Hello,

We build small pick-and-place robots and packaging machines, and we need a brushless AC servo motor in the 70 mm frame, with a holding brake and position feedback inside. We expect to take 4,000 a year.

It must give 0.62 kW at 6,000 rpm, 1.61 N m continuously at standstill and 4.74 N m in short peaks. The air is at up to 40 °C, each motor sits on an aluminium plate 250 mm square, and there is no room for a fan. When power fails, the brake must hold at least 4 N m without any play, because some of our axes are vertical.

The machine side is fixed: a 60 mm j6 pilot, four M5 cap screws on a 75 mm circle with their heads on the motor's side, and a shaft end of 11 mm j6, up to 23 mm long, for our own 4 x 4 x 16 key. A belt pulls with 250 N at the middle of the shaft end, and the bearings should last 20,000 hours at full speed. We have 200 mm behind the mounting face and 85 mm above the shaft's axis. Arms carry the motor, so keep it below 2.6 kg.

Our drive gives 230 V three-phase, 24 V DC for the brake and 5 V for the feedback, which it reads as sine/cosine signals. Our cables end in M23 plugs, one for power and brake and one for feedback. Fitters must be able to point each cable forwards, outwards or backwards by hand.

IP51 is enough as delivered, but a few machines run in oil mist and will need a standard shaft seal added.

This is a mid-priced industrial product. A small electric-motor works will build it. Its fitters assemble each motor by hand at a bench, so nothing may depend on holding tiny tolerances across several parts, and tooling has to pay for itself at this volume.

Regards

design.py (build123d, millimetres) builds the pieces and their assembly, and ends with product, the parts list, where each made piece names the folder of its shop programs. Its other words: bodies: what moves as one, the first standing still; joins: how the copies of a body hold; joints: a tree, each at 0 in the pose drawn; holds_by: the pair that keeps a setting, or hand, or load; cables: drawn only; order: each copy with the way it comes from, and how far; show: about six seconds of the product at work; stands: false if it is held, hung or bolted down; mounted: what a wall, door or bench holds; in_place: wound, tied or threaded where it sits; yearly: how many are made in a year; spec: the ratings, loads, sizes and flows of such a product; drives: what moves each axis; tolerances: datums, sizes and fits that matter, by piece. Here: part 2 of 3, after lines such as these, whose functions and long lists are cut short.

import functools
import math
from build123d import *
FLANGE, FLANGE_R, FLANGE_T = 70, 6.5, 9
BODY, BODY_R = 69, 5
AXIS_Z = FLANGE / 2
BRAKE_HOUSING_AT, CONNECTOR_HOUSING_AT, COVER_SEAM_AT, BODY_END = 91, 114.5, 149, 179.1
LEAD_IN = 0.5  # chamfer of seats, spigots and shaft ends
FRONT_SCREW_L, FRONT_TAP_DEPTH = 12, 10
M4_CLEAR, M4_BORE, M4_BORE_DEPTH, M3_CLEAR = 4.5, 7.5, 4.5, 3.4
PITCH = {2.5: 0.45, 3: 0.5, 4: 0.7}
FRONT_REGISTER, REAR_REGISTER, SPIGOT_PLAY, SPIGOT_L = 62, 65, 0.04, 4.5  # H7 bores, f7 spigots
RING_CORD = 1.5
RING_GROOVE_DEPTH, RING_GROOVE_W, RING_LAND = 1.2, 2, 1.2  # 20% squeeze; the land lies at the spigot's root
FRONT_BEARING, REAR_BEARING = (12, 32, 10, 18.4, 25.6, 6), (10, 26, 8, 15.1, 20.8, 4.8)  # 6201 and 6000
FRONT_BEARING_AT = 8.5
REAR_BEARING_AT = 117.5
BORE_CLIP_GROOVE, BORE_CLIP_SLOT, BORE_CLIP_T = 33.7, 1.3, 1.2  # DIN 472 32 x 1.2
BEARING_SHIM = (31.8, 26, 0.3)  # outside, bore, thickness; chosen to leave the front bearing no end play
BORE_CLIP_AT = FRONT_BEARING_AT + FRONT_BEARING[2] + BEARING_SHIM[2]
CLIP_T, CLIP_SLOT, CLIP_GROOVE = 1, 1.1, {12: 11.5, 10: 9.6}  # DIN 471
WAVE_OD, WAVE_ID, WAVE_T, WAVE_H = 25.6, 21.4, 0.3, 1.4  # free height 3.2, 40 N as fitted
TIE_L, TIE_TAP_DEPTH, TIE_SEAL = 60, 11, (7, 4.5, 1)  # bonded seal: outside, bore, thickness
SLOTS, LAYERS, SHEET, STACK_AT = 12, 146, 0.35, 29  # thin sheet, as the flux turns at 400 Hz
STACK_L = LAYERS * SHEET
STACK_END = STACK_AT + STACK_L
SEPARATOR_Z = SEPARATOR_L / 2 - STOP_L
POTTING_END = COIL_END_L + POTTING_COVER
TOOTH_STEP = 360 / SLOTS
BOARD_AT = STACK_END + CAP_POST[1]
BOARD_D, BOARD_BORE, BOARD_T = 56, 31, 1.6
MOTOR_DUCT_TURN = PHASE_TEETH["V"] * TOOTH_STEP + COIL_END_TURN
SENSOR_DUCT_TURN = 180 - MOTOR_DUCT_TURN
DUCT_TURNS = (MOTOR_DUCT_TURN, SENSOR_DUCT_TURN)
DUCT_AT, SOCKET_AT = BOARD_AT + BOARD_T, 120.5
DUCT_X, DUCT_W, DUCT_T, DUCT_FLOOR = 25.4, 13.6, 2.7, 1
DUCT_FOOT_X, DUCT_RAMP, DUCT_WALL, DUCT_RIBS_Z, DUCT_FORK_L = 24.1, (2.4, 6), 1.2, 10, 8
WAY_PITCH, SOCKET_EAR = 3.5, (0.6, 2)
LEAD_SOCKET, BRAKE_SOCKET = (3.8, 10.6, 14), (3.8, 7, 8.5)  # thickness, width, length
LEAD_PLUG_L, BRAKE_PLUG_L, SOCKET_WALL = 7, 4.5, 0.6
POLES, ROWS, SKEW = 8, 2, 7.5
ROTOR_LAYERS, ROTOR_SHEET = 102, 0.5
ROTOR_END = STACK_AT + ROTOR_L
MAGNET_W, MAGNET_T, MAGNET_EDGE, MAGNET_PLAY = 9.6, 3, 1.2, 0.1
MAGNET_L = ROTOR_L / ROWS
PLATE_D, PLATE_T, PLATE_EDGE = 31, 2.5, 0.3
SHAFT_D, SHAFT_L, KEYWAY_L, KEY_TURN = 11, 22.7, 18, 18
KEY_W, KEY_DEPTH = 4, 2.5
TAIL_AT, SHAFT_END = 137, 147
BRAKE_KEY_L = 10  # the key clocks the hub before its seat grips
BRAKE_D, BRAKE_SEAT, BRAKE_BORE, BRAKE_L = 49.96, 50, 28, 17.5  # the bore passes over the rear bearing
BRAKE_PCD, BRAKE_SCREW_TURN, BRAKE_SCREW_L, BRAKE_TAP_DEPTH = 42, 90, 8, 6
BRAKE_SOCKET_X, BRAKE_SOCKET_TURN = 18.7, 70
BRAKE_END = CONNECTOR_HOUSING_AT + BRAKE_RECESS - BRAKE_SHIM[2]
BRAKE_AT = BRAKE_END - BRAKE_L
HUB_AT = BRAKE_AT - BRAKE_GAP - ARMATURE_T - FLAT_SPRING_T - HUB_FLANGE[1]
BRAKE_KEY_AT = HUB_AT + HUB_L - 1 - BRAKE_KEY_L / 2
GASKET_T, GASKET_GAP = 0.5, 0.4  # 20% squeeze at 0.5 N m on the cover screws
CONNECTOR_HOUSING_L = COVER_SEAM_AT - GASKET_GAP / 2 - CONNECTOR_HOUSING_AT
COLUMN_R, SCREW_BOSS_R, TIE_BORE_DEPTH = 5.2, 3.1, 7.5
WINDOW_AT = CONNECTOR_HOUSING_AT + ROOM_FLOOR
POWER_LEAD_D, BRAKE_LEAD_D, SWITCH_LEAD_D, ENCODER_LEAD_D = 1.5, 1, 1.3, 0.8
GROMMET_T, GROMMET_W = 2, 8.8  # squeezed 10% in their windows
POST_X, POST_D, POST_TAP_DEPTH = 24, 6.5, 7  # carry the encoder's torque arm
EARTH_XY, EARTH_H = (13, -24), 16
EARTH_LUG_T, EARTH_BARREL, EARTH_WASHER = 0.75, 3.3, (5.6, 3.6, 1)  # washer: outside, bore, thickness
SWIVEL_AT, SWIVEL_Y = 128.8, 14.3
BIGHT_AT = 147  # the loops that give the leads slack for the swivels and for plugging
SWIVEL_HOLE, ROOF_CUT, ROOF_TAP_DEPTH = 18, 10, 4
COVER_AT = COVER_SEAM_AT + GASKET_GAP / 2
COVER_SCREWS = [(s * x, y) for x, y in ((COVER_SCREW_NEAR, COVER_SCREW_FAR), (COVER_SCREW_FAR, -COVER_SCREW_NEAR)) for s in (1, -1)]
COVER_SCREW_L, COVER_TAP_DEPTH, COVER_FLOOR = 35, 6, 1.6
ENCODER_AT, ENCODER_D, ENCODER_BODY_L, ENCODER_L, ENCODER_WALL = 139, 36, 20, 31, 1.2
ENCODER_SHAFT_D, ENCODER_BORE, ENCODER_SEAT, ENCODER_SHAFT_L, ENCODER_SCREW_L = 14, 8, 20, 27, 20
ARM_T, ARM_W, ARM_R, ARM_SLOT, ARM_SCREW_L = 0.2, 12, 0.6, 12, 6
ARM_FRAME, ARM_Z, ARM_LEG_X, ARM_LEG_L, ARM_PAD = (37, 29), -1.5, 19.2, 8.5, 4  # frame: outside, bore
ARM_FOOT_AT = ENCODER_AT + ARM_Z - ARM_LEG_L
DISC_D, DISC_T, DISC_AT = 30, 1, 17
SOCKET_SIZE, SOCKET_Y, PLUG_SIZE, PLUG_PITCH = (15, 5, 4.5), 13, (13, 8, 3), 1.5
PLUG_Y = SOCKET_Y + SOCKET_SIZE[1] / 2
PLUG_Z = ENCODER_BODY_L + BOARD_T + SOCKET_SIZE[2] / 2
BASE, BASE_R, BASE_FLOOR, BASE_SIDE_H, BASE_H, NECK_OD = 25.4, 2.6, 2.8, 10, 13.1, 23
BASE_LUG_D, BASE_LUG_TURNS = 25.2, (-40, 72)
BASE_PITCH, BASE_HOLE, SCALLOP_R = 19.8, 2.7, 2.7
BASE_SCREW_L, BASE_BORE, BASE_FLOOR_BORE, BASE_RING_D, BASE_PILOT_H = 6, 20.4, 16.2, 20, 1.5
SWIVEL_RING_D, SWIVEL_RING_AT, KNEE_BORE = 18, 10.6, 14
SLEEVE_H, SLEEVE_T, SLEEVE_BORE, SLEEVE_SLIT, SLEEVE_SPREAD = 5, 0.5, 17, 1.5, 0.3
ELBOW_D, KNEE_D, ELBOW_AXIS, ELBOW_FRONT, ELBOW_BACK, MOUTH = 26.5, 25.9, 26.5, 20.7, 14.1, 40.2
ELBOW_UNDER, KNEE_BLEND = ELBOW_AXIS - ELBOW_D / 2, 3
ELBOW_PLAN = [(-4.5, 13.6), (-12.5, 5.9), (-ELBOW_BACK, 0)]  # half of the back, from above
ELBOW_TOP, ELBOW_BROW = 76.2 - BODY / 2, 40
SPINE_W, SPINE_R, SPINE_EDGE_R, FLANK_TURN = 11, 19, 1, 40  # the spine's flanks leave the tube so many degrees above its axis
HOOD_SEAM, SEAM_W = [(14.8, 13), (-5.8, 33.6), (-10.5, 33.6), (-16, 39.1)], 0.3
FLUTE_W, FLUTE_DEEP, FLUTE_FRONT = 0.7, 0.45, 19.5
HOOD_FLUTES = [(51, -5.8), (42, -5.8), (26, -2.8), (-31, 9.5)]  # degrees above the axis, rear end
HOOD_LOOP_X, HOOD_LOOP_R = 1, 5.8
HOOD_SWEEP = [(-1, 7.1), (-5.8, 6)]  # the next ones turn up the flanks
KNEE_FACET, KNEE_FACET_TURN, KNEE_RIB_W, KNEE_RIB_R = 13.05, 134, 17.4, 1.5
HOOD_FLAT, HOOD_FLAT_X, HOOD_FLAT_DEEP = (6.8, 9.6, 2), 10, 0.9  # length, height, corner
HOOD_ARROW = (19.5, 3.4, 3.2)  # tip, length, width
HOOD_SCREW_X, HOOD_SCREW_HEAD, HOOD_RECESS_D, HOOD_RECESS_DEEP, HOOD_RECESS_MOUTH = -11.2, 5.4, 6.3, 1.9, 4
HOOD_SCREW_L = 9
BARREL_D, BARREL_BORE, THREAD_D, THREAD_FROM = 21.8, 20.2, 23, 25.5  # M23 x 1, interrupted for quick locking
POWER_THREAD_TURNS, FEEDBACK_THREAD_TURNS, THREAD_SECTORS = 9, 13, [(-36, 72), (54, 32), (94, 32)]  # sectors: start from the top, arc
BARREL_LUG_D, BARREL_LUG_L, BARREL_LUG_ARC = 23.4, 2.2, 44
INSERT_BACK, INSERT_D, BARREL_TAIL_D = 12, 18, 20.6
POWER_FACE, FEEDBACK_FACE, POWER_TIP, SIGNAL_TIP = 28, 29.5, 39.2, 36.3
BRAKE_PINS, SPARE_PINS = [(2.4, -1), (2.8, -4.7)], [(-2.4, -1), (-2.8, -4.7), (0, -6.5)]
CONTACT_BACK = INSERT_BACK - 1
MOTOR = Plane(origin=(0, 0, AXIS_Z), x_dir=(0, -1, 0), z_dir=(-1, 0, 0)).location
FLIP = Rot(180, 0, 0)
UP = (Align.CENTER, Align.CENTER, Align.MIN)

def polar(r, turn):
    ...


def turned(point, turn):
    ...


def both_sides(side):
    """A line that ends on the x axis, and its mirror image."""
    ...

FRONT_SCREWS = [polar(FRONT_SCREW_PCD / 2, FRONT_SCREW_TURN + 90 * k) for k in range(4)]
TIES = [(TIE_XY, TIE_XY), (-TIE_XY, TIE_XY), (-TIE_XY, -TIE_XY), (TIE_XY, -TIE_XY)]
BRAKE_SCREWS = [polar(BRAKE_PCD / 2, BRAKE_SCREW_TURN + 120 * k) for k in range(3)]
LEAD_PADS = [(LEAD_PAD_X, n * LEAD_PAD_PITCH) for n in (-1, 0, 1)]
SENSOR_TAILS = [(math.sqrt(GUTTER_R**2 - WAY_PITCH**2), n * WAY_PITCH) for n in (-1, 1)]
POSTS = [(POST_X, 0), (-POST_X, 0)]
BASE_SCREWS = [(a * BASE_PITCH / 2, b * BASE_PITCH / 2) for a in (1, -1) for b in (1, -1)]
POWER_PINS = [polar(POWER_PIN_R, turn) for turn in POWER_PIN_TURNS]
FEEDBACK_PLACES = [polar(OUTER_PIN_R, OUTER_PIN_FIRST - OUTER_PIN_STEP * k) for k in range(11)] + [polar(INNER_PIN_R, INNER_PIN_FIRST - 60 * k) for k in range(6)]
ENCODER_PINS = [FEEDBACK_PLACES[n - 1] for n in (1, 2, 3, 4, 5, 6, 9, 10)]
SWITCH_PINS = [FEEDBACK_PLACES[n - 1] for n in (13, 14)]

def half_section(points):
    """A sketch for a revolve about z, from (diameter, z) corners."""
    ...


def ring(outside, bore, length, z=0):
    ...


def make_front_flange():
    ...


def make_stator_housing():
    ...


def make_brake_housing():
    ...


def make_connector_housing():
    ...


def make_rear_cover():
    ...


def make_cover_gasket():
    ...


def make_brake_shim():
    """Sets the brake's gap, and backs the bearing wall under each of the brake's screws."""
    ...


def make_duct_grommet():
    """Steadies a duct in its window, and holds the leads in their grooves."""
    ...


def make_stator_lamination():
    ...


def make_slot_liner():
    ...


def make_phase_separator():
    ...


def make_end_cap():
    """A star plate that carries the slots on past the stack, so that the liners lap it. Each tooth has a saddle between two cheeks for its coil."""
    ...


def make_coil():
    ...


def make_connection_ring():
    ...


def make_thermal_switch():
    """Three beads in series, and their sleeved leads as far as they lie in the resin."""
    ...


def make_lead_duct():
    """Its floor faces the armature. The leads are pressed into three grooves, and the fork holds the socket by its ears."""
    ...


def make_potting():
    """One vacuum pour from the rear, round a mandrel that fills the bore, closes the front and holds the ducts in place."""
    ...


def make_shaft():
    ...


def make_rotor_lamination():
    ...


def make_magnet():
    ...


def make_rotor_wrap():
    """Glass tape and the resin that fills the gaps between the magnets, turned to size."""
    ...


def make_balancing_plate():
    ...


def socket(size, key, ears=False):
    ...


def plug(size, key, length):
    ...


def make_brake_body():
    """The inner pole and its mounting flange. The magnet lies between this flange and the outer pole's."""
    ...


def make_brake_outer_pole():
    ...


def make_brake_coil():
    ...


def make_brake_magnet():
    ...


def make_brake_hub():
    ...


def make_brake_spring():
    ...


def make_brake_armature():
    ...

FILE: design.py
def bent_strip(plane, points):
    """The section of a strip of the torque arm, along its middle line."""
    with BuildSketch(plane) as strip:
        with BuildLine():
            FilletPolyline(*points, radius=ARM_R)
            offset(amount=ARM_T / 2, side=Side.BOTH, kind=Kind.INTERSECTION)
        make_face()
    return strip.sketch


def make_encoder_arm():
    inside, frame, foot = ARM_FRAME[1] / 2 - 2, ARM_Z + ARM_T / 2, ARM_Z - ARM_LEG_L + ARM_T / 2
    with BuildPart() as arm:
        add(ring(*ARM_FRAME, ARM_T, ARM_Z))
        for side in (1, -1):
            extrude(bent_strip(Plane.XZ, [(side * x, z) for x, z in ((inside, frame), (ARM_LEG_X, frame), (ARM_LEG_X, foot), (POST_X + 4, foot))]), amount=ARM_W / 2, both=True)
            extrude(bent_strip(Plane.YZ, [(side * y, z) for y, z in ((inside, frame), (ARM_LEG_X, frame), (ARM_LEG_X, ARM_Z + ARM_LEG_L + ARM_PAD))]), amount=ARM_W / 2, both=True)
        with BuildSketch():
            Circle(ARM_FRAME[1] / 2)
            for turn in (0, 180):  # slots for setting the commutation angle
                SlotArc(Edge.make_circle(POST_X, start_angle=turn - ARM_SLOT / 2, end_angle=turn + ARM_SLOT / 2), 3.2)
        extrude(amount=foot - ARM_T, mode=Mode.SUBTRACT)
    return arm.part


def make_encoder_body():
    bore, inside = ENCODER_SHAFT_D + 0.1, ENCODER_D - 2 * ENCODER_WALL
    with BuildPart() as body:
        with BuildSketch(Plane.XY.offset(ARM_Z + ARM_LEG_L)):  # pads for the torque arm's rear legs
            Rectangle(ARM_W, 2 * ARM_LEG_X - ARM_T)
            Circle(inside / 2, mode=Mode.SUBTRACT)
        extrude(amount=ARM_PAD)
        revolve(half_section([(bore, 0), (ENCODER_D, 0), (ENCODER_D, ENCODER_BODY_L), (inside, ENCODER_BODY_L), (inside, 4), (bore + 7, 4), (bore + 7, DISC_AT - 2), (bore, DISC_AT - 2)]), Axis.Z)
    return body.part


def make_encoder_shaft():
    front, bottom = TAIL_AT - ENCODER_AT, SHAFT_END - ENCODER_AT
    end = front + ENCODER_SHAFT_L
    with BuildPart() as shaft:
        revolve(half_section([(ENCODER_BORE + 2 * LEAD_IN, front), (ENCODER_SHAFT_D, front), (ENCODER_SHAFT_D, end), (M4_BORE, end), (M4_BORE, ENCODER_SEAT), (M4_CLEAR, ENCODER_SEAT),
                              (M4_CLEAR, bottom), (ENCODER_BORE, bottom), (ENCODER_BORE, front + LEAD_IN)]), Axis.Z)
    return shaft.part


def make_encoder_disc():
    return ring(DISC_D, ENCODER_SHAFT_D, DISC_T, DISC_AT)


def make_encoder_board():
    with BuildPart() as board:
        add(ring(ENCODER_D - 2 * ENCODER_WALL + 0.6, ENCODER_SHAFT_D + 2, BOARD_T, ENCODER_BODY_L))
        with Locations((0, 0, ENCODER_BODY_L + BOARD_T)):
            with PolarLocations(12.3, 3, 200, 210):
                Box(5, 6, 1.2, align=UP)  # controller, line driver, memory
        with Locations((0, -12.3, ENCODER_BODY_L - 1.4)):
            Box(6, 4, 1.4, align=UP)  # optical chip over the disc's tracks
    return board.part


def make_encoder_socket():
    with BuildPart() as socket:
        with Locations((0, SOCKET_Y, PLUG_Z)):
            Box(*SOCKET_SIZE)
        add(make_encoder_plug(), mode=Mode.SUBTRACT)
    return socket.part


def make_encoder_plug():
    with BuildPart() as plug:
        with Locations((0, PLUG_Y, PLUG_Z)):
            Box(*PLUG_SIZE)
            with Locations((0, 0, PLUG_SIZE[2] / 2)):
                Box(2, PLUG_SIZE[1], 0.8)  # key
    return plug.part


def make_encoder_cap():
    with BuildPart() as cap:
        with BuildSketch(Plane.XY.offset(ENCODER_BODY_L)):
            Circle(ENCODER_D / 2)
        extrude(amount=ENCODER_L - ENCODER_BODY_L)
        fillet(cap.edges().group_by(Axis.Z)[-1], 1)
        with Locations((0, 0, ENCODER_BODY_L)):
            Cylinder(ENCODER_D / 2 - ENCODER_WALL + 0.3, ENCODER_L - ENCODER_BODY_L - ENCODER_WALL, align=UP, mode=Mode.SUBTRACT)
            Cylinder(M4_BORE / 2 + 0.5, ENCODER_L, align=UP, mode=Mode.SUBTRACT)
        with Locations((0, ENCODER_D / 2, PLUG_Z)):
            Box(SOCKET_SIZE[0] + 0.4, 10, SOCKET_SIZE[2] + 0.4, mode=Mode.SUBTRACT)
    return cap.part


# ---------------------------------------------------------------- bought: M23 swivel receptacles

BARREL_AXIS = Axis((0, 0, ELBOW_AXIS), (1, 0, 0))


def barrel_section(points):
    """A sketch for a revolve about the barrel's axis, from (diameter, x) corners."""
    with BuildSketch(Plane.XZ) as section:
        with BuildLine():
            Polyline([(x, ELBOW_AXIS + d / 2) for d, x in points], close=True)
        make_face()
    return section.sketch


def barrel_plane(x):
    return Plane((x, 0, ELBOW_AXIS), x_dir=(0, 1, 0), z_dir=(1, 0, 0))


def make_connector_base():
    with BuildPart() as base:
        with BuildSketch():
            RectangleRounded(BASE, BASE, BASE_R)
        extrude(amount=BASE_H)
        revolve(half_section([(0, 0), (2 * BASE, 0), (2 * BASE, BASE_SIDE_H - 4), (NECK_OD, BASE_SIDE_H + 0.4), (NECK_OD, BASE_H), (0, BASE_H)]), Axis.Z, mode=Mode.INTERSECT)
        lug = half_section([(BASE_BORE, BASE_SIDE_H - 1), (BASE_LUG_D, BASE_SIDE_H - 1), (BASE_LUG_D, BASE_H), (BASE_BORE, BASE_H)])
        revolve(lug.rotate(Axis.Z, BASE_LUG_TURNS[0]), Axis.Z, BASE_LUG_TURNS[1] - BASE_LUG_TURNS[0])
        with BuildSketch(Plane.XY.offset(BASE_FLOOR)):
            with Locations(*[(x * BASE / BASE_PITCH, y * BASE / BASE_PITCH) for x, y in BASE_SCREWS]):
                RectangleRounded(BASE - BASE_PITCH + 2 * SCALLOP_R, BASE - BASE_PITCH + 2 * SCALLOP_R, SCALLOP_R)
        extrude(amount=BASE_H, mode=Mode.SUBTRACT)
        with Locations(*BASE_SCREWS):
            Hole(BASE_HOLE / 2)
        revolve(half_section([(0, 0), (BASE_FLOOR_BORE, 0), (BASE_FLOOR_BORE, BASE_FLOOR), (BASE_BORE, BASE_FLOOR), (BASE_BORE, BASE_H), (0, BASE_H)]), Axis.Z, mode=Mode.SUBTRACT)
        add(ring(BASE_RING_D + 3.6, BASE_RING_D - 0.4, 0.8 * RING_CORD), mode=Mode.SUBTRACT)
        revolve(half_section([(BASE_FLOOR_BORE, 0), (BASE_FLOOR_BORE, -BASE_PILOT_H), (SWIVEL_HOLE - 0.7, -BASE_PILOT_H), (SWIVEL_HOLE - 0.1, 0.3 - BASE_PILOT_H), (SWIVEL_HOLE - 0.1, 0)]), Axis.Z)
    return base.part


def make_friction_sleeve():
    """A slit spring, locked in the base's step; it grips the knee's spigot, and its bead snaps into a groove there."""
    with BuildPart() as sleeve:
        add(ring(BASE_BORE, SLEEVE_BORE, SLEEVE_T, BASE_FLOOR))
        add(ring(SLEEVE_BORE + 2 * SLEEVE_T, SLEEVE_BORE, SLEEVE_H, BASE_FLOOR))
        add(ring(SLEEVE_BORE, SLEEVE_BORE - 0.8, SLEEVE_T, BASE_FLOOR + SLEEVE_H - SLEEVE_T))
        Box(BASE_BORE, SLEEVE_SLIT, BASE_H, align=(Align.MIN, Align.CENTER, Align.MIN), mode=Mode.SUBTRACT)
    return sleeve.part


def spine_top(x):
    return ELBOW_TOP + (ELBOW_BROW - ELBOW_TOP) * (x + ELBOW_BACK) / (ELBOW_FRONT + ELBOW_BACK)


def hood_section(x, inset):
    """The tube at x, so far under its skin: two flanks leave it on a tangent and rise to the crowned spine."""
    r, top, edge = ELBOW_D / 2 - inset, spine_top(x) - ELBOW_AXIS - inset, (SPINE_W - inset) / 2
    y, z = polar(r, FLANK_TURN)
    shoulder = top - SPINE_R + math.sqrt(SPINE_R**2 - edge**2)
    with BuildSketch(barrel_plane(x)) as section:
        with BuildLine():
            ThreePointArc((-y, z), (0, -r), (y, z))
            for side in (1, -1):
                TangentArc((side * y, z), (side * edge, shoulder), tangent=(-side * z, y))
            ThreePointArc((-edge, shoulder), (0, top), (edge, shoulder))
        make_face()
        fillet(section.vertices().group_by(Axis.Y)[-1], SPINE_EDGE_R)
    return section.sketch


def hood_tube(inset=0):
    with BuildPart() as tube:
        loft([hood_section(x, inset) for x in (-ELBOW_FRONT, ELBOW_FRONT)], ruled=True)
    return tube.part

@functools.cache
def elbow_shell():
    """Hood and knee as one: tube and upright blend into each other, and the back draws in to a round rib."""
    with BuildPart() as shell:
        add(hood_tube())
        Cylinder(KNEE_D / 2, ELBOW_AXIS, align=UP)
        fillet([edge for edge in shell.edges(Select.NEW) if edge.center().Z > BASE_H], KNEE_BLEND)
        with BuildSketch(Plane.XY.offset((BASE_H + ELBOW_UNDER) / 2)):
            with BuildLine():
                back = both_sides(ELBOW_PLAN)
                rib = ThreePointArc(*back[1:-1])
                TangentArc(back[1], back[0], tangent=-(rib % 0))
                TangentArc(back[-2], back[-1], tangent=rib % 1)
                Polyline(back[0], (MOUTH, ELBOW_D), (MOUTH, -ELBOW_D), back[-1])
            make_face()
        extrude(amount=ELBOW_TOP, mode=Mode.INTERSECT)
        revolve(barrel_section([(0, -9), (INSERT_D - 2, -9), (INSERT_D, -6), (INSERT_D, INSERT_BACK), (BARREL_TAIL_D, INSERT_BACK), (BARREL_TAIL_D, ELBOW_FRONT), (0, ELBOW_FRONT)]), BARREL_AXIS, mode=Mode.SUBTRACT)
        Cylinder(KNEE_BORE / 2, ELBOW_AXIS, align=UP, mode=Mode.SUBTRACT)
        with Locations((HOOD_SCREW_X, 0, ELBOW_TOP)):  # the recess is open to the back
            CounterBoreHole(2.5 / 2, HOOD_RECESS_D / 2, HOOD_RECESS_DEEP, HOOD_RECESS_DEEP + HOOD_SCREW_L + 1)
            Box(HOOD_RECESS_D, HOOD_RECESS_MOUTH, 2 * HOOD_RECESS_DEEP, align=(Align.MAX, Align.CENTER, Align.CENTER), mode=Mode.SUBTRACT)
    return shell.part


def hood_side(lift=0):
    """All that lies above the seam between hood and knee."""
    seam = [(x, z + lift) for x, z in HOOD_SEAM]
    with BuildPart() as side:
        with BuildSketch(Plane.XZ):
            Polygon(*seam[::-1], (seam[0][0], 0), (MOUTH, 0), (MOUTH, 2 * ELBOW_TOP), (seam[-1][0], 2 * ELBOW_TOP), align=None)
        extrude(amount=ELBOW_D, both=True)
    return side.part


def hood_flutes():
    """What is sunk into the hood's skin: six flutes on each side, and the arrow that the plug is lined up with."""
    tip, long, wide = HOOD_ARROW
    with BuildPart() as flutes:
        with BuildSketch(Plane.XY.offset(ELBOW_AXIS + INSERT_D / 2)):
            with Locations((HOOD_LOOP_X, 0)):
                SlotArc(Edge.make_circle(HOOD_LOOP_R, start_angle=90, end_angle=270), FLUTE_W)
            SlotArc(Edge.make_tangent_arc(HOOD_SWEEP[0], (-1, 0), HOOD_SWEEP[1]), FLUTE_W)
            for x, y in ((HOOD_LOOP_X, HOOD_LOOP_R), HOOD_SWEEP[0]):
                with Locations(((x + FLUTE_FRONT - FLUTE_W / 2) / 2, y)):
                    SlotCenterToCenter(FLUTE_FRONT - FLUTE_W / 2 - x, FLUTE_W)
            Polygon((tip, 0), (tip - long, wide / 2), (tip - long, wide / 2 - FLUTE_W), (tip - 2 * FLUTE_W, 0), align=None)
            mirror(about=Plane.XZ)
        extrude(amount=INSERT_D / 2)
        for turn, start in HOOD_FLUTES:
            for way in (Vector(0, *polar(1, turn)), Vector(0, *polar(1, 180 - turn))):
                with BuildSketch(Plane(Vector((start + FLUTE_FRONT) / 2, 0, ELBOW_AXIS) + way * (ELBOW_D / 2 - 1), x_dir=(1, 0, 0), z_dir=way)):
                    SlotOverall(FLUTE_FRONT - start, FLUTE_W)
                extrude(amount=3)
        add(hood_tube(FLUTE_DEEP), mode=Mode.SUBTRACT)
    return flutes.part


def make_connector_hood():
    with BuildPart() as hood:
        add(elbow_shell())
        add(hood_side(), mode=Mode.INTERSECT)
        add(hood_flutes(), mode=Mode.SUBTRACT)
        for side in (1, -1):
            with BuildSketch(Plane((HOOD_FLAT_X, side * (ELBOW_D / 2 - HOOD_FLAT_DEEP), ELBOW_AXIS), x_dir=(1, 0, 0), z_dir=(0, side, 0))):
                RectangleRounded(*HOOD_FLAT)
            extrude(amount=2 * HOOD_FLAT_DEEP, taper=-25, mode=Mode.SUBTRACT)
    return hood.part


def make_connector_knee():
    neck, tail, step = BASE_BORE - 0.1, BASE_FLOOR_BORE - 0.1, BASE_FLOOR + SLEEVE_H + 0.1
    low, high, floor = SWIVEL_RING_AT - RING_GROOVE_W / 2, SWIVEL_RING_AT + RING_GROOVE_W / 2, BASE_BORE - 1.6 * RING_CORD
    grip, catch = SLEEVE_BORE + SLEEVE_SPREAD, step - SLEEVE_T - 0.2
    across, up = polar(1, KNEE_FACET_TURN)
    root, front = (((KNEE_FACET - up * y) / across, y) for y in (KNEE_RIB_W / 2, ELBOW_BACK))
    with BuildPart() as knee:
        add(elbow_shell())
        add(hood_side(), mode=Mode.SUBTRACT)
        add(hood_side(-SEAM_W) - hood_tube(FLUTE_DEEP), mode=Mode.SUBTRACT)  # the seam's shadow gap
        with BuildSketch() as facets:  # one on each side of the rib that takes the screw
            Polygon(root, front, (-ELBOW_D, front[1]), (-ELBOW_D, root[1]), align=None)
            fillet(facets.vertices().sort_by_distance((*root, 0))[0], KNEE_RIB_R)
            mirror(about=Plane.XZ)
        extrude(amount=ELBOW_TOP, mode=Mode.SUBTRACT)
        revolve(half_section([(KNEE_BORE, ELBOW_UNDER), (neck, ELBOW_UNDER), (neck, high), (floor, high), (floor, low), (neck, low), (neck, step), (tail, step), (tail, catch), (grip, catch),
                              (grip, BASE_FLOOR + 1), (tail, BASE_FLOOR + 0.1), (tail, 0), (KNEE_BORE + 1, 0), (KNEE_BORE, 1)]), Axis.Z)
    return knee.part


def make_hood_screw():
    with BuildPart() as screw:
        with Locations((HOOD_SCREW_X, 0, ELBOW_TOP - HOOD_RECESS_DEEP)):
            Cylinder(HOOD_SCREW_HEAD / 2, 1.5, align=UP)
            Cylinder(2.5 / 2, HOOD_SCREW_L, align=(Align.CENTER, Align.CENTER, Align.MAX))
        fillet(screw.edges().group_by(Axis.Z)[-1], 0.6)
        with BuildSketch(Plane((HOOD_SCREW_X, 0, ELBOW_TOP))):  # six-lobed socket
            Circle(1.3)
            with PolarLocations(1.45, 6):
                Circle(0.5, mode=Mode.SUBTRACT)
        extrude(amount=-1.6, mode=Mode.SUBTRACT)
    return screw.part


def barrel(turns, floor):
    root = BARREL_D - 0.4
    crests = [point for k in range(turns) for point in ((root, THREAD_FROM + k), (THREAD_D, THREAD_FROM + k + 0.5))]
    ridges = barrel_section([(root - 0.2, THREAD_FROM - 2.7), (THREAD_D, THREAD_FROM - 2.3), (THREAD_D, THREAD_FROM - 1.5), (root, THREAD_FROM - 1.2), *crests,
                             (root, THREAD_FROM + turns), (root - 0.2, THREAD_FROM + turns)])
    with BuildPart() as shell:
        revolve(barrel_section([(INSERT_D, INSERT_BACK), (BARREL_TAIL_D, INSERT_BACK), (BARREL_TAIL_D, ELBOW_FRONT), (ELBOW_D - 1.5, ELBOW_FRONT), (ELBOW_D - 1.5, ELBOW_FRONT + 0.2), (BARREL_D, ELBOW_FRONT + 0.6),
                                (BARREL_D, MOUTH - 0.3), (BARREL_D - 0.6, MOUTH), (BARREL_BORE, MOUTH), (BARREL_BORE, floor), (INSERT_D, floor)]), BARREL_AXIS)
        for start, arc in THREAD_SECTORS:
            for side in (0, 180):
                revolve(ridges.rotate(BARREL_AXIS, start + side), BARREL_AXIS, arc)
        lug = barrel_section([(root, ELBOW_FRONT), (BARREL_LUG_D, ELBOW_FRONT), (BARREL_LUG_D, ELBOW_FRONT + BARREL_LUG_L), (root, ELBOW_FRONT + BARREL_LUG_L)])
        for side in (90, -90):
            revolve(lug.rotate(BARREL_AXIS, side - BARREL_LUG_ARC / 2), BARREL_AXIS, BARREL_LUG_ARC)
    return shell.part


def make_power_barrel():
    return barrel(POWER_THREAD_TURNS, POWER_FACE - 1.5)


def make_feedback_barrel():
    with BuildPart() as shell:
        add(barrel(FEEDBACK_THREAD_TURNS, FEEDBACK_FACE - 2))
        with BuildSketch(barrel_plane(FEEDBACK_FACE)):  # keyway
            with Locations((0, BARREL_BORE / 2)):
                Rectangle(1.8, 0.8)
        extrude(amount=MOUTH, mode=Mode.SUBTRACT)
    return shell.part


def make_power_insert():
    with BuildPart() as insert:
        revolve(barrel_section([(0, INSERT_BACK), (INSERT_D, INSERT_BACK), (INSERT_D, POWER_FACE - 1.5), (BARREL_BORE, POWER_FACE - 1.5), (BARREL_BORE, MOUTH - 0.3),
                                (INSERT_D - 0.4, MOUTH - 0.3), (INSERT_D - 0.4, POWER_FACE), (0, POWER_FACE)]), BARREL_AXIS)
        with BuildSketch(barrel_plane(POWER_FACE)):  # keyways
            with Locations(*[Location(polar(INSERT_D / 2 - 0.5, turn), turn) for turn in (0, 70, 125, 190)]):
                Rectangle(2, 2.6)
            with Locations((0, -INSERT_D / 2 + 0.8)):
                Rectangle(7, 2)
        extrude(amount=MOUTH, mode=Mode.SUBTRACT)
        with BuildSketch(barrel_plane(INSERT_BACK)):
            with Locations(*POWER_PINS):
                Circle(1.5)
            with Locations(*BRAKE_PINS, *SPARE_PINS):
                Circle(0.9)
        extrude(amount=MOUTH, mode=Mode.SUBTRACT)
    return insert.part


def make_feedback_insert():
    with BuildPart() as insert:
        revolve(barrel_section([(0, INSERT_BACK), (INSERT_D, INSERT_BACK), (INSERT_D, FEEDBACK_FACE - 2), (INSERT_D - 1, FEEDBACK_FACE - 2), (INSERT_D - 1, FEEDBACK_FACE), (0, FEEDBACK_FACE)]), BARREL_AXIS)
        with BuildSketch(barrel_plane(INSERT_BACK)):
            with Locations(*FEEDBACK_PLACES):
                Circle(0.9)
        extrude(amount=MOUTH, mode=Mode.SUBTRACT)
    return insert.part


def contact(pin, body, face, tip):
    """A crimp pin along z, its barrel open at z = 0."""
    face, tip = face - CONTACT_BACK, tip - CONTACT_BACK
    with BuildPart() as part:
        revolve(half_section([(0, 5), (body - 0.6, 5), (body - 0.6, 0), (body, 0), (body, face), (pin, face + 0.4), (pin, tip), (0, tip)]), Axis.Z)
        fillet(part.edges().group_by(Axis.Z)[-1], 0.45 * pin)
    return part.part


def make_power_contact():
    return contact(2, 3, POWER_FACE, POWER_TIP)


def make_signal_contact():
    return contact(1, 1.8, FEEDBACK_FACE, SIGNAL_TIP)


# ---------------------------------------------------------------- standard parts

def cap_screw(d, length):
    """ISO 4762."""
    head, key = {2.5: (4.5, 2), 3: (5.5, 2.5), 4: (7, 3)}[d]
    with BuildPart() as screw:
        revolve(half_section([(0, -length), (0.76 * d, -length), (d, 0.12 * d - length), (d, 0), (head, 0), (head, 0.9 * d), (0.9 * head, d), (0, d)]), Axis.Z)
        with BuildSketch(Plane.XY.offset(d)):
            RegularPolygon(key / 2, 6, major_radius=False)
        extrude(amount=-0.55 * d, mode=Mode.SUBTRACT)
    return screw.part


def pan_screw(length):
    """ISO 7045, M3."""
    with BuildPart() as screw:
        revolve(half_section([(0, -length), (2.3, -length), (3, 0.36 - length), (3, 0), (5.6, 0), (5.6, 2.4), (0, 2.4)]), Axis.Z)
        fillet(screw.edges().group_by(Axis.Z)[-1], 1.3)
        with BuildSketch(Plane.XY.offset(2.4)):
            Rectangle(3, 0.7)
            Rectangle(0.7, 3)
        extrude(amount=-1.4, mode=Mode.SUBTRACT)
    return screw.part


def ball_track(size, play=0):
    bore, outside, width, *_, ball = size
    with BuildPart() as track:
        with Locations((0, 0, width / 2)):
            Torus((bore + outside) / 4, ball / 2 + play)
    return track.part


def inner_ring(size):
    with BuildPart() as part:
        add(ring(size[3], size[0], size[2]))
        add(ball_track(size, 0.05), mode=Mode.SUBTRACT)
    return part.part


def outer_ring(size):
    _, outside, width, inside, recess, _ = size
    with BuildPart() as part:
        add(ring(outside, inside + 0.1, width))
        add(ball_track(size))
        for z in (0, width - 0.3):  # the seals lie below the faces
            add(ring(recess, inside, 0.3, z), mode=Mode.SUBTRACT)
    return part.part


def o_ring(bore, cord=RING_CORD):
    with BuildPart() as part:
        Torus((bore + cord) / 2, cord / 2)
    return part.part


def make_bore_circlip(lug=5.4, back=3.2, hole=2.5, gap=6.6):
    """DIN 472, sprung into its groove."""
    outer = BORE_CLIP_GROOVE / 2
    reach, across = outer - lug + hole, gap / 2 + hole
    turn = math.asin(across / reach)
    with BuildPart() as clip:
        with BuildSketch() as flat:
            Circle(outer + back)
            with Locations((0, -0.2 * back)):
                Circle(outer - 0.8 * back, mode=Mode.SUBTRACT)
            with Locations(Location((0, 0, 0), (0, 0, math.degrees(turn)))):
                with Locations((-gap / 4, -outer)):
                    Rectangle(2 * hole + gap / 2, 2 * lug)
            mirror(about=Plane.YZ)
            Circle(outer, mode=Mode.INTERSECT)
            Rectangle(gap, 2 * outer, align=(Align.CENTER, Align.MAX), mode=Mode.SUBTRACT)
            fillet(flat.vertices(), 0.2 * back)
            with Locations(*[(side * across, -reach * math.cos(turn)) for side in (-1, 1)]):
                Circle(hole / 2, mode=Mode.SUBTRACT)
        extrude(amount=BORE_CLIP_T)
    return clip.part


def shaft_circlip(size, lug=3.3, back=1.8):
    """DIN 471, on the floor of its groove."""
    hole, wide, gap = {12: (1.7, 3.4, 3.3), 10: (1.5, 3, 2.4)}[size]
    inner, across = CLIP_GROOVE[size] / 2, gap / 2 + wide / 2
    with BuildPart() as clip:
        with BuildSketch() as flat:
            with Locations((0, 0.2 * back)):
                Circle(inner + 0.8 * back)
            with Locations((-across, -0.6 * inner), (across, -0.6 * inner)):
                Rectangle(wide, inner + lug, align=(Align.CENTER, Align.MAX))
            Circle(inner + lug, mode=Mode.INTERSECT)
            Circle(inner, mode=Mode.SUBTRACT)
            Rectangle(gap, inner + 2 * lug, align=(Align.CENTER, Align.MAX), mode=Mode.SUBTRACT)
            fillet(flat.vertices(), 0.15 * back)
            down = math.sqrt((inner + lug - hole) ** 2 - across**2)
            with Locations((-across, -down), (across, -down)):
                Circle(hole / 2, mode=Mode.SUBTRACT)
        extrude(amount=CLIP_T)
    return clip.part


def make_wave_spring():
    wave = (WAVE_H - WAVE_T) / 2
    edge = lambda d: Edge.make_spline([(*polar(d / 2, turn), wave + wave * math.cos(math.radians(3 * turn))) for turn in range(0, 360, 10)], periodic=True)
    with BuildPart() as spring:
        extrude(Face.make_surface_from_curves(edge(WAVE_ID), edge(WAVE_OD)), amount=WAVE_T, dir=(0, 0, 1))
    return spring.part


def make_brake_key():
    """DIN 6885 A."""
    with BuildPart() as key:
        with BuildSketch():
            SlotOverall(BRAKE_KEY_L, KEY_W)
        extrude(amount=KEY_W)
        chamfer(key.faces().filter_by(Axis.Z).edges(), 0.2)
    return key.part


def make_earth_lug():
    with BuildPart() as lug:
        with BuildSketch():
            Circle(5.7 / 2)
            with Locations((2.4, 0)):
                Rectangle(4.8, 0.85 * EARTH_BARREL)
            Circle(3.2 / 2, mode=Mode.SUBTRACT)
        extrude(amount=EARTH_LUG_T)
        with BuildSketch(Plane.YZ.offset(4.2)):
            with Locations((0, EARTH_BARREL / 2)):
                Circle(EARTH_BARREL / 2)
                Circle(EARTH_BARREL / 2 - EARTH_LUG_T, mode=Mode.SUBTRACT)
        extrude(amount=4.8)
    return lug.part


def make_earth_washer():
    """DIN 7980, pressed flat."""
    outside, _, thick = EARTH_WASHER
    with BuildPart() as washer:
        add(ring(*EARTH_WASHER))
        with Locations(Location((outside / 2, 0, thick / 2), (30, 0, 0))):
            Box(outside / 2, 0.22, 4 * thick, mode=Mode.SUBTRACT)
    return washer.part


def make_earth_sleeve():
    with BuildPart() as sleeve:
        with BuildSketch(Plane.YZ.offset(5)):
            with Locations((0, EARTH_BARREL / 2)):
                Circle(4.3 / 2)
                Circle(EARTH_BARREL / 2 + 0.03, mode=Mode.SUBTRACT)
        extrude(amount=10)
    return sleeve.part


# ---------------------------------------------------------------- places

def at(station, x=0, y=0, turn=0):
    return MOTOR * Location((x, y, station), turn)


def tooth(k, station):
    return at(station, turn=k * TOOTH_STEP)


def on_shaft(station, turn=0):
    return at(station, turn=KEY_TURN + turn)


POWER, FEEDBACK = (Pos(-SWIVEL_AT, side * SWIVEL_Y, AXIS_Z + BODY / 2) for side in (-1, 1))
EARTH = at(CONNECTOR_HOUSING_AT + EARTH_H, *EARTH_XY, turn=90)
TIE_SEAT_AT = CONNECTOR_HOUSING_AT + CONNECTOR_HOUSING_L - TIE_BORE_DEPTH
RING_MIDDLE = RING_LAND + RING_GROOVE_W / 2
MOTOR_SOCKET, SENSOR_SOCKET = (at(SOCKET_AT, *polar(DUCT_X, turn), turn) for turn in DUCT_TURNS)
BRAKE_TERMINAL = at(BRAKE_END, *polar(BRAKE_SOCKET_X, BRAKE_SOCKET_TURN), BRAKE_SOCKET_TURN)


def in_insert(connector, place):
    return connector * barrel_plane(CONTACT_BACK).location * Pos(*place)


if __name__ == "__main__":
    lamination, disc, cap, liner, coil, magnet = make_stator_lamination(), make_rotor_lamination(), make_end_cap(), make_slot_liner(), make_coil(), make_magnet()
    base, sleeve, knee, hood, hood_screw = make_connector_base(), make_friction_sleeve(), make_connector_knee(), make_connector_hood(), make_hood_screw()
    power_contact, signal_contact, plate, seal = make_power_contact(), make_signal_contact(), make_balancing_plate(), o_ring(REAR_REGISTER - 2 * RING_GROOVE_DEPTH)
    front_screw, tie_screw, brake_screw, arm_screw = cap_screw(4, FRONT_SCREW_L), cap_screw(4, TIE_L), cap_screw(3, BRAKE_SCREW_L), cap_screw(3, ARM_SCREW_L)
    base_screw, cover_screw = cap_screw(2.5, BASE_SCREW_L), pan_screw(COVER_SCREW_L)
    tie_seal, separator, duct, grommet = ring(*TIE_SEAL), make_phase_separator(), make_lead_duct(), make_duct_grommet()
    assembly = Compound(children=[
        at(0) * make_front_flange(),  # Front flange-1
        at(FLANGE_T) * make_stator_housing(),  # Stator housing-1
        at(BRAKE_HOUSING_AT) * make_brake_housing(),  # Brake housing-1
        at(CONNECTOR_HOUSING_AT) * make_connector_housing(),  # Connector housing-1
        at(COVER_SEAM_AT - GASKET_T / 2) * make_cover_gasket(),  # Cover gasket-1
        at(COVER_AT) * make_rear_cover(),  # Rear cover-1
        *[at(WINDOW_AT - GROMMET_T, turn=turn) * grommet for turn in DUCT_TURNS],  # Duct grommet
        at(FLANGE_T + RING_MIDDLE) * o_ring(FRONT_REGISTER - 2 * RING_GROOVE_DEPTH),  # Flange O-ring-1
        *[at(station) * seal for station in (BRAKE_HOUSING_AT + RING_MIDDLE, CONNECTOR_HOUSING_AT - RING_MIDDLE)],  # Housing O-ring
        *[at(M4_BORE_DEPTH, x, y) * FLIP * front_screw for x, y in FRONT_SCREWS],  # Front screw
        *[at(TIE_SEAT_AT, x, y) * tie_seal for x, y in TIES],  # Tie screw seal
        *[at(TIE_SEAT_AT + TIE_SEAL[2], x, y) * tie_screw for x, y in TIES],  # Tie screw
        *[at(BODY_END, x, y) * cover_screw for x, y in COVER_SCREWS],  # Cover screw
        *[at(STACK_AT + i * SHEET) * lamination for i in range(LAYERS)],  # Stator lamination
        *[place * cap for place in (at(STACK_AT) * FLIP, at(STACK_END))],  # End cap
        *[tooth(k + 0.5, STACK_AT + STACK_L / 2) * liner for k in range(SLOTS)],  # Slot liner
        *[tooth(k, STACK_AT) * coil for k in range(SLOTS)],  # Coil
        *[tooth(k + 0.5, STACK_AT + SEPARATOR_Z) * separator for k in range(SLOTS)],  # Phase separator
        at(STACK_END) * make_thermal_switch(),  # Thermal switch-1
        at(BOARD_AT) * make_connection_ring(),  # Connection ring-1
        *[at(DUCT_AT, turn=turn) * duct for turn in DUCT_TURNS],  # Lead duct
        at(STACK_AT) * make_potting(),  # Potting-1
        MOTOR_SOCKET * socket(LEAD_SOCKET, 1, ears=True),  # Motor socket-1
        MOTOR_SOCKET * plug(LEAD_SOCKET, 1, LEAD_PLUG_L),  # Motor plug-1
        SENSOR_SOCKET * socket(LEAD_SOCKET, -1, ears=True),  # Sensor socket-1
        SENSOR_SOCKET * plug(LEAD_SOCKET, -1, LEAD_PLUG_L),  # Sensor plug-1
        on_shaft(0) * make_shaft(),  # Shaft-1
        *[on_shaft(STACK_AT + i * ROTOR_SHEET, i * ROWS // ROTOR_LAYERS * SKEW) * disc for i in range(ROTOR_LAYERS)],  # Rotor lamination
        *[on_shaft(STACK_AT + row * MAGNET_L, row * SKEW + pole * 360 / POLES) * magnet for row in range(ROWS) for pole in range(POLES)],  # Magnet
        on_shaft(STACK_AT) * make_rotor_wrap(),  # Rotor wrap-1
        *[on_shaft(station) * plate for station in (STACK_AT - PLATE_T, ROTOR_END)],  # Balancing plate
        at(FRONT_BEARING_AT) * outer_ring(FRONT_BEARING),  # Front bearing outer-1
        at(FRONT_BEARING_AT) * inner_ring(FRONT_BEARING),  # Front bearing inner-1
        at(REAR_BEARING_AT) * outer_ring(REAR_BEARING),  # Rear bearing outer-1
        at(REAR_BEARING_AT) * inner_ring(REAR_BEARING),  # Rear bearing inner-1
        at(FRONT_BEARING_AT + FRONT_BEARING[2]) * ring(*BEARING_SHIM),  # Bearing shim-1
        at(BORE_CLIP_AT) * make_bore_circlip(),  # Bore circlip-1
        on_shaft(FRONT_BEARING_AT - CLIP_T, -90) * shaft_circlip(12),  # Shaft circlip-1
        on_shaft(REAR_BEARING_AT + REAR_BEARING[2]) * shaft_circlip(10),  # Rear circlip-1
        at(REAR_BEARING_AT + REAR_BEARING[2]) * make_wave_spring(),  # Wave spring-1
        on_shaft(BRAKE_KEY_AT) * Pos(FRONT_BEARING[0] / 2 - KEY_DEPTH, 0, 0) * Rot(0, 90, 0) * make_brake_key(),  # Brake key-1
        on_shaft(HUB_AT) * make_brake_hub(),  # Brake hub-1
        on_shaft(HUB_AT) * make_brake_spring(),  # Brake flat spring-1
        on_shaft(HUB_AT) * make_brake_armature(),  # Brake armature-1
        at(BRAKE_AT) * make_brake_body(),  # Brake body-1
        at(BRAKE_AT) * make_brake_outer_pole(),  # Brake outer pole-1
        at(BRAKE_AT) * make_brake_coil(),  # Brake coil-1
        at(BRAKE_AT) * make_brake_magnet(),  # Brake magnet-1
        BRAKE_TERMINAL * socket(BRAKE_SOCKET, 1),  # Brake socket-1
        BRAKE_TERMINAL * plug(BRAKE_SOCKET, 1, BRAKE_PLUG_L),  # Brake plug-1
        at(BRAKE_END) * make_brake_shim(),  # Brake shim-1
        *[at(WINDOW_AT, x, y) * brake_screw for x, y in BRAKE_SCREWS],  # Brake screw
        at(ENCODER_AT) * make_encoder_arm(),  # Encoder torque arm-1
        at(ENCODER_AT) * make_encoder_body(),  # Encoder body-1
        at(ENCODER_AT) * make_encoder_shaft(),  # Encoder shaft-1
        at(ENCODER_AT) * make_encoder_disc(),  # Encoder disc-1
        at(ENCODER_AT) * make_encoder_board(),  # Encoder board-1
        at(ENCODER_AT) * make_encoder_socket(),  # Encoder socket-1
        at(ENCODER_AT) * make_encoder_cap(),  # Encoder cap-1
        at(ENCODER_AT) * make_encoder_plug(),  # Encoder plug-1
        at(ENCODER_AT + ENCODER_SEAT) * cap_screw(4, ENCODER_SCREW_L),  # Encoder screw-1
        *[at(ARM_FOOT_AT + ARM_T, x, y) * arm_screw for x, y in POSTS],  # Arm screw
        EARTH * make_earth_lug(),  # Earth lug-1
        EARTH * make_earth_sleeve(),  # Earth lug sleeve-1
        EARTH * Pos(0, 0, EARTH_LUG_T) * make_earth_washer(),  # Earth washer-1
        EARTH * Pos(0, 0, EARTH_LUG_T + EARTH_WASHER[2]) * cap_screw(3, ARM_SCREW_L),  # Earth screw-1
        POWER * base,  # Power base-1
        POWER * sleeve,  # Power friction sleeve-1
        POWER * Pos(0, 0, SWIVEL_RING_AT) * o_ring(SWIVEL_RING_D - 0.3),  # Power swivel seal-1
        POWER * knee,  # Power knee-1
        POWER * hood,  # Power hood-1
        POWER * hood_screw,  # Power hood screw-1
        POWER * make_power_barrel(),  # Power barrel-1
        POWER * make_power_insert(),  # Power insert-1
        *[in_insert(POWER, place) * power_contact for place in POWER_PINS],  # Power contact
        *[in_insert(POWER, place) * signal_contact for place in BRAKE_PINS],  # Brake contact
        FEEDBACK * base,  # Feedback base-1
        FEEDBACK * sleeve,  # Feedback friction sleeve-1
        FEEDBACK * Pos(0, 0, SWIVEL_RING_AT) * o_ring(SWIVEL_RING_D - 0.3),  # Feedback swivel seal-1
        FEEDBACK * knee,  # Feedback knee-1
        FEEDBACK * hood,  # Feedback hood-1
        FEEDBACK * hood_screw,  # Feedback hood screw-1
        FEEDBACK * make_feedback_barrel(),  # Feedback barrel-1
        FEEDBACK * make_feedback_insert(),  # Feedback insert-1
        FEEDBACK * barrel_plane(FEEDBACK_FACE - 1.2).location * o_ring(INSERT_D - 1, 1.6),  # Feedback plug seal-1
        *[in_insert(FEEDBACK, place) * signal_contact for place in ENCODER_PINS + SWITCH_PINS],  # Feedback contact
        *[connector * Pos(0, 0, 0.4 * RING_CORD) * o_ring(BASE_RING_D) for connector in (POWER, FEEDBACK)],  # Base O-ring
        *[connector * Pos(x, y, BASE_FLOOR) * base_screw for connector in (POWER, FEEDBACK) for x, y in BASE_SCREWS],  # Base screw
    ])

POWER_UNIT = "M23 swivel right-angle receptacle, power, 9 places, 630 V 30 A, friction swivel"
FEEDBACK_UNIT = "M23 swivel right-angle receptacle, signal, 17 places, 125 V 7 A, friction swivel"
BRAKE_UNIT = "permanent-magnet holding brake 4.5 N m, 24 V DC 0.5 A, bore 12, 50 x 25, pulls in over 0.4, with socket"
ENCODER_UNIT = "optical motor feedback encoder, 128 sin/cos periods and RS-485, 5 V 0.1 A, 36 x 31, with gimbal torque arm"
LUG_UNIT = "crimp ring terminal M3, red, 0.5-1.5 mm2, nylon sleeve for 105 C"
BLACK = "#1b1a1c paint"


def copies(piece, count):
    return [f"{piece}-{n + 1}" for n in range(count)]


def bought(name, material, finish, grams, **more):
    return {"bought": name, "material": material, "finish": finish, "grams": grams, **more}

def thread(d, start, end):
    return {"male": False, "d": d, "pitch": PITCH[d], "from": list(start), "to": list(end)}


def receptacle(name, unit, insert):
    return {f"{name} base": bought(unit, "zinc", BLACK, 13), f"{name} friction sleeve": bought(unit, "stainless spring steel 301", "stainless steel", 1, flexible=True),
            f"{name} swivel seal": bought(unit, "rubber FKM", "black rubber", 0.2), f"{name} knee": bought(unit, "zinc", BLACK, 17.5), f"{name} hood": bought(unit, "zinc", BLACK, 19),
            f"{name} hood screw": bought(unit, "steel", "blackened steel", 0.3), f"{name} barrel": bought(unit, "zinc", "nickel", 10), f"{name} insert": bought(unit, "PA6-GF30 V0", insert, 4)}


ELBOW_PARTS = ("swivel seal", "knee", "hood", "hood screw", "barrel", "insert")
POWER_ELBOW = [f"Power {part}-1" for part in ELBOW_PARTS] + copies("Power contact", 4) + copies("Brake contact", 2)
FEEDBACK_ELBOW = [f"Feedback {part}-1" for part in ELBOW_PARTS] + ["Feedback plug seal-1"] + copies("Feedback contact", 10)
STATOR_STACK, CAPS, LINERS = copies("Stator lamination", LAYERS), copies("End cap", 2), copies("Slot liner", SLOTS)
ROTOR_STACK, MAGNETS, COILS = copies("Rotor lamination", ROTOR_LAYERS), copies("Magnet", ROWS * POLES), copies("Coil", SLOTS)
BRAKE_ROTOR, BRAKE_STATOR = ["Brake hub-1", "Brake flat spring-1", "Brake armature-1"], ["Brake body-1", "Brake outer pole-1", "Brake coil-1", "Brake magnet-1", "Brake socket-1"]
ENCODER_ROTOR, ENCODER_STATOR = ["Encoder shaft-1", "Encoder disc-1"], [f"Encoder {part}-1" for part in ("torque arm", "body", "board", "socket", "cap")]
GROMMETS, DUCTS, SEPARATORS = copies("Duct grommet", 2), copies("Lead duct", 2), copies("Phase separator", SLOTS)
FRONT, REAR, ABOVE, BELOW = [1, 0, 0], [-1, 0, 0], [0, 0, 1], [0, 0, -1]


def put(what, way, travel):
    return {"put": what if isinstance(what, list) else [what], "from": way, "travel": travel}


def outward(turn):
    """The direction away from the shaft at that angle."""
    x, y = polar(1, turn)
    return [0, -x, y]


def stacked(laminations):
    return [{"put": laminations[:1]}, *[put(lamination, REAR, 3) for lamination in laminations[1:]]]


def spot(station, x, y):
    return list((at(station, x, y)).position)


def lead(d, colour, body, connector, pin, inside):
    """A wire from its contact round the elbow, down through the swivel and on along the points inside the housing."""
    y, z = pin
    bend = (-0.7 * z, 0.7 * y)
    place = lambda *point: list((connector * Pos(*point)).position)
    return {"d": d, "finish": colour, "through": [[body, place(CONTACT_BACK + 2, y, ELBOW_AXIS + z), REAR], [body, place(CONTACT_BACK - 1, y, ELBOW_AXIS + z), REAR],
                                                   [body, place(*bend, ELBOW_UNDER + 3), BELOW], ["frame", place(*bend, 1), BELOW], *[["frame", *point] for point in inside]]}


def duct_steps(n, socket):
    """The socket comes with its leads crimped and cut to length."""
    return [{"group": f"duct {n + 1}", "steps": [{"put": [DUCTS[n]]}, put(socket, outward(DUCT_TURNS[n]), 10)]}, put(f"@duct {n + 1}", REAR, 15)]


def way_end(place, size, n, z):
    """The middle of a socket's or plug's way n, at z from the back of the socket."""
    return list((place * Pos(size[0] / 2, n * WAY_PITCH, z)).position)


def to_plug(place, x, y, n):
    """From under a swivel back along the roof, and round a bight into the plug."""
    return [[spot(SWIVEL_AT + 10, x, y), REAR], [spot(BIGHT_AT, x, y), REAR], *[[way_end(place, LEAD_SOCKET, n, z), FRONT] for z in (BIGHT_AT - SOCKET_AT, LEAD_SOCKET[2] + LEAD_PLUG_L)]]


def in_duct(d, colour, place, turn, n, bend, end, station):
    """A wire from the back of a socket along its groove, and from bend above the duct's foot to its end at that station."""
    groove = turned((DUCT_X + DUCT_FLOOR + POWER_LEAD_D / 2 + 0.05, n * WAY_PITCH), turn)
    points = [way_end(place, LEAD_SOCKET, n, 0), spot(DUCT_AT + bend, *groove), spot(station + 1, *turned(end, turn)), spot(station, *turned(end, turn))]
    return {"d": d, "finish": colour, "through": [["frame", point, FRONT] for point in points]}


# Supply, all from the external drive, which also holds the fuses, the stop circuit and the safe torque removal:
#   motor, 230 V three-phase, 4.5 A stall and 15.5 A peak (11 A rms): power pins A, B, C, 0.75 mm2 leads, motor plug, duct, connection ring, three strings of four coils in star
#   earth: power pin D, 0.75 mm2 lead, lug on bare metal of the connector housing
#   brake, 24 V DC 0.5 A from the drive's brake relay: power pins F and G, 0.25 mm2 leads, brake plug, brake coil
#   encoder, 5 V 0.1 A from the drive's feedback port: feedback pins 1 to 6 (sine, cosine, data) and 9, 10 (supply), keyed plug
#   thermal switch, to the drive's over-temperature input, 24 V at most: feedback pins 13 and 14, sensor plug, a duct of its own, sleeved leads
PHASE_COLOURS = ("brown plastic", "black plastic", "blue plastic")
CABLES = [
    *[lead(POWER_LEAD_D, colour, "power elbow", POWER, pin, to_plug(MOTOR_SOCKET, SWIVEL_Y - 2 - 2 * n, 25, n)) for n, colour, pin in zip((-1, 0, 1), PHASE_COLOURS, POWER_PINS)],
    *[in_duct(POWER_LEAD_D, colour, MOTOR_SOCKET, MOTOR_DUCT_TURN, n, DUCT_RAMP[1], pad, DUCT_AT) for n, colour, pad in zip((-1, 0, 1), PHASE_COLOURS, LEAD_PADS)],
    lead(POWER_LEAD_D, "#7fb43a plastic", "power elbow", POWER, POWER_PINS[3], [[spot(SWIVEL_AT + 4, EARTH_XY[0] - 1, 18), BELOW], *[[list((EARTH * Pos(x, 0, EARTH_BARREL / 2)).position), BELOW] for x in (26, 7)]]),
    *[lead(BRAKE_LEAD_D, colour, "power elbow", POWER, pin, [[spot(SWIVEL_AT + 6, 9 - 3 * n, 25), BELOW], [way_end(BRAKE_TERMINAL, BRAKE_SOCKET, n, BRAKE_SOCKET[2] + BRAKE_PLUG_L), FRONT]])
      for n, colour, pin in zip((-0.5, 0.5), ("red plastic", "black plastic"), BRAKE_PINS)],
    *[lead(SWITCH_LEAD_D, "white plastic", "feedback elbow", FEEDBACK, pin, to_plug(SENSOR_SOCKET, 1 - SWIVEL_Y - n, 22, n)) for n, pin in zip((-1, 1), SWITCH_PINS)],
    *[in_duct(SWITCH_LEAD_D, "white plastic", SENSOR_SOCKET, SENSOR_DUCT_TURN, n, DUCT_RIBS_Z, tail, STACK_END + POTTING_END) for n, tail in zip((-1, 1), SENSOR_TAILS)],
    *[lead(ENCODER_LEAD_D, f"{colour} plastic", "feedback elbow", FEEDBACK, pin, [[spot(ENCODER_AT, -8 - 1.2 * k, 24), REAR], [spot(ENCODER_AT + PLUG_Z - 6, (3.5 - k) * PLUG_PITCH, 26), REAR],
                                                                     [spot(ENCODER_AT + PLUG_Z, (3.5 - k) * PLUG_PITCH, PLUG_Y + PLUG_SIZE[1] / 2), BELOW]])
      for k, (colour, pin) in enumerate(zip(("white", "brown", "pink", "black", "grey", "green", "red", "blue"), ENCODER_PINS))],
]

product = {
    "name": "Brushless AC servo motor, 70 mm frame, 0.62 kW, with brake and encoder",
    "yearly": 4000,
    "pieces": {
        "Front flange": {"folder": "front_flange", "material": "aluminium A380", "finish": "aluminium"},  # its rim is painted black with the housings
        "Stator housing": {"folder": "stator_housing", "material": "aluminium 6063-T6", "finish": BLACK},  # the motor is masked and painted as a whole
        "Brake housing": {"folder": "brake_housing", "material": "aluminium 6063-T6", "finish": BLACK},
        "Connector housing": {"folder": "connector_housing", "material": "aluminium A380", "finish": BLACK},
        "Rear cover": {"folder": "rear_cover", "material": "aluminium A380", "finish": BLACK},
        "Cover gasket": {"folder": "cover_gasket", "material": "rubber NBR", "finish": "black rubber"},
        "Duct grommet": {"folder": "duct_grommet", "material": "silicone", "finish": "#b5482f rubber"},
        "Brake shim": {"folder": "brake_shim", "material": "stainless steel 304", "finish": "stainless steel"},
        "Stator lamination": {"folder": "stator_lamination", "material": "electrical steel M270-35A", "finish": "grey steel"},
        "End cap": {"folder": "end_cap", "material": "PBT-GF30 V0", "finish": "#e6dfc8 plastic"},
        "Slot liner": {"folder": "slot_liner", "material": "PET", "finish": "white plastic"},  # polyester film faced with aramid paper, class F
        "Phase separator": {"folder": "phase_separator", "material": "PET", "finish": "white plastic"},  # the same laminate
        "Lead duct": {"folder": "lead_duct", "material": "PBT-GF30 V0", "finish": "#e6dfc8 plastic"},
        "Connection ring": {"folder": "connection_ring", "material": "FR4", "finish": "green"},
        "Shaft": {"folder": "shaft", "material": "alloy steel 42CrMo4", "finish": "bright steel"},
        "Rotor lamination": {"folder": "rotor_lamination", "material": "electrical steel M400-50A", "finish": "grey steel"},
        "Balancing plate": {"folder": "balancing_plate", "material": "aluminium 7075-T6", "finish": "aluminium"},
        "Coil": bought("enamelled copper winding wire 0.6, grade 2, class 200, 50 turns", "copper", "copper", 16.6),
        "Potting": bought("two-part epoxy resin for vacuum potting, class 180", "epoxy", "clear", 34),
        # At stall, the winding's 65 W and the brake's 12 W bring the winding to about 120 C; its insulation bears 155 C
        "Thermal switch": bought("triple PTC winding thermal switch DIN 44082, trips at 140 C, 30 V, beads and leads double sleeved: reinforced insulation for 300 V, tested at 4 kV", "polyester and aramid", "white plastic", 0.7),
        "Motor socket": bought("keyed crimp socket, 3 ways, 3.5 mm pitch, 400 V 14 A, code A", "PA6", "black plastic", 1.2),
        "Motor plug": bought("keyed crimp plug, 3 ways, 3.5 mm pitch, 400 V 14 A, code A", "PA6", "black plastic", 1),
        "Sensor socket": bought("keyed crimp socket, 3 ways, 3.5 mm pitch, 400 V 14 A, code B", "PA6", "white plastic", 1),
        "Sensor plug": bought("keyed crimp plug, 3 ways, 3.5 mm pitch, 400 V 14 A, code B", "PA6", "white plastic", 0.8),
        "Magnet": bought(f"NdFeB loaf magnet N45SH, {MAGNET_W} x {MAGNET_T} x {MAGNET_L}, nickel-coated", "NdFeB", "nickel", 4.4),
        "Rotor wrap": bought("resin-impregnated glass banding tape", "glass fibre and epoxy", "#c9b36a plastic", 6.1),
        # Both bearings have C3 clearance, light-contact seals and grease for 150 C
        "Front bearing outer": {"bought": "BEARING 6201", "material": "bearing steel 100Cr6", "finish": "#6e3226 paint", "grams": 25},
        "Front bearing inner": {"bought": "BEARING 6201", "grams": 12},
        "Rear bearing outer": {"bought": "BEARING 6000", "grams": 13},
        "Rear bearing inner": {"bought": "BEARING 6000", "grams": 6},
        "Bearing shim": bought("bearing shim ring 26 x 31.8 x 0.3, steel, for a 32 bore", "steel", "bright steel", 0.62),
        "Bore circlip": bought("bore circlip DIN 472 32 x 1.2, groove 33.7 x 1.3", "spring steel", "blackened spring steel", 2.277, flexible=True),
        "Shaft circlip": bought("shaft circlip DIN 471 12 x 1, groove 11.5 x 1.1", "spring steel", "blackened spring steel", 0.496, flexible=True),
        "Rear circlip": bought("shaft circlip DIN 471 10 x 1, groove 9.6 x 1.1", "spring steel", "blackened spring steel", 0.427, flexible=True),
        "Wave spring": bought("wave spring washer for bearing 6000, 25.6 x 21.4 x 0.3, 40 N", "spring steel", "bright steel", 0.365, flexible=True),
        "Brake key": bought("parallel key DIN6885 A 4 x 4 x 10, steel C45", "steel C45", "bright steel", 1.15),
        "Brake hub": bought(BRAKE_UNIT, "aluminium", "aluminium", 15),
        "Brake flat spring": bought(BRAKE_UNIT, "spring steel", "blackened steel", 2),
        "Brake armature": bought(BRAKE_UNIT, "mild steel S235", "nitrided grey steel", 30),
        "Brake body": bought(BRAKE_UNIT, "mild steel S235", "zinc steel", 88.6, threads=[thread(3, (x, y, BRAKE_L), (x, y, BRAKE_L - BRAKE_TAP_DEPTH)) for x, y in BRAKE_SCREWS]),
        "Brake outer pole": bought(BRAKE_UNIT, "mild steel S235", "zinc steel", 43.8),
        "Brake coil": bought(BRAKE_UNIT, "copper", "copper", 30.5),
        "Brake magnet": bought(BRAKE_UNIT, "NdFeB", "nickel", 6.5),
        "Brake socket": bought(BRAKE_UNIT, "PA6", "black plastic", 0.4),
        "Brake plug": bought("keyed crimp plug, 2 ways, 3.5 mm pitch, 3 A", "PA6", "black plastic", 0.4),
        "Encoder torque arm": bought(ENCODER_UNIT, "stainless spring steel 301", "stainless steel", 1.8),
        "Encoder body": bought(ENCODER_UNIT, "aluminium", "aluminium", 27),
        "Encoder shaft": bought(ENCODER_UNIT, "stainless steel 303", "stainless steel", 25),
        "Encoder disc": bought(ENCODER_UNIT, "glass", "clear", 1.4),
        "Encoder board": bought(ENCODER_UNIT, "FR4", "green plastic", 3),
        "Encoder socket": bought(ENCODER_UNIT, "PA6", "#e6dfc8 plastic", 0.4),
        "Encoder cap": bought(ENCODER_UNIT, "PBT-GF30", "black plastic", 3),
        "Encoder plug": bought("keyed crimp plug, 8 ways, 1.5 mm pitch, 1 A", "PA6", "white plastic", 0.4),
        **receptacle("Power", POWER_UNIT, "#5a1a1c plastic"),
        "Power contact": bought(POWER_UNIT, "brass", "gold", 1.1),
        "Brake contact": bought(POWER_UNIT, "brass", "gold", 0.4),
        **receptacle("Feedback", FEEDBACK_UNIT, "#ddd0b4 plastic"),
        "Feedback plug seal": bought(FEEDBACK_UNIT, "rubber FKM", "#4c7a45 rubber", 0.2),
        "Feedback contact": bought(FEEDBACK_UNIT, "brass", "gold", 0.4),
        "Earth lug": bought(LUG_UNIT, "copper, tinned", "tin", 0.42),
        "Earth lug sleeve": bought(LUG_UNIT, "PA6", "red plastic", 0.07),
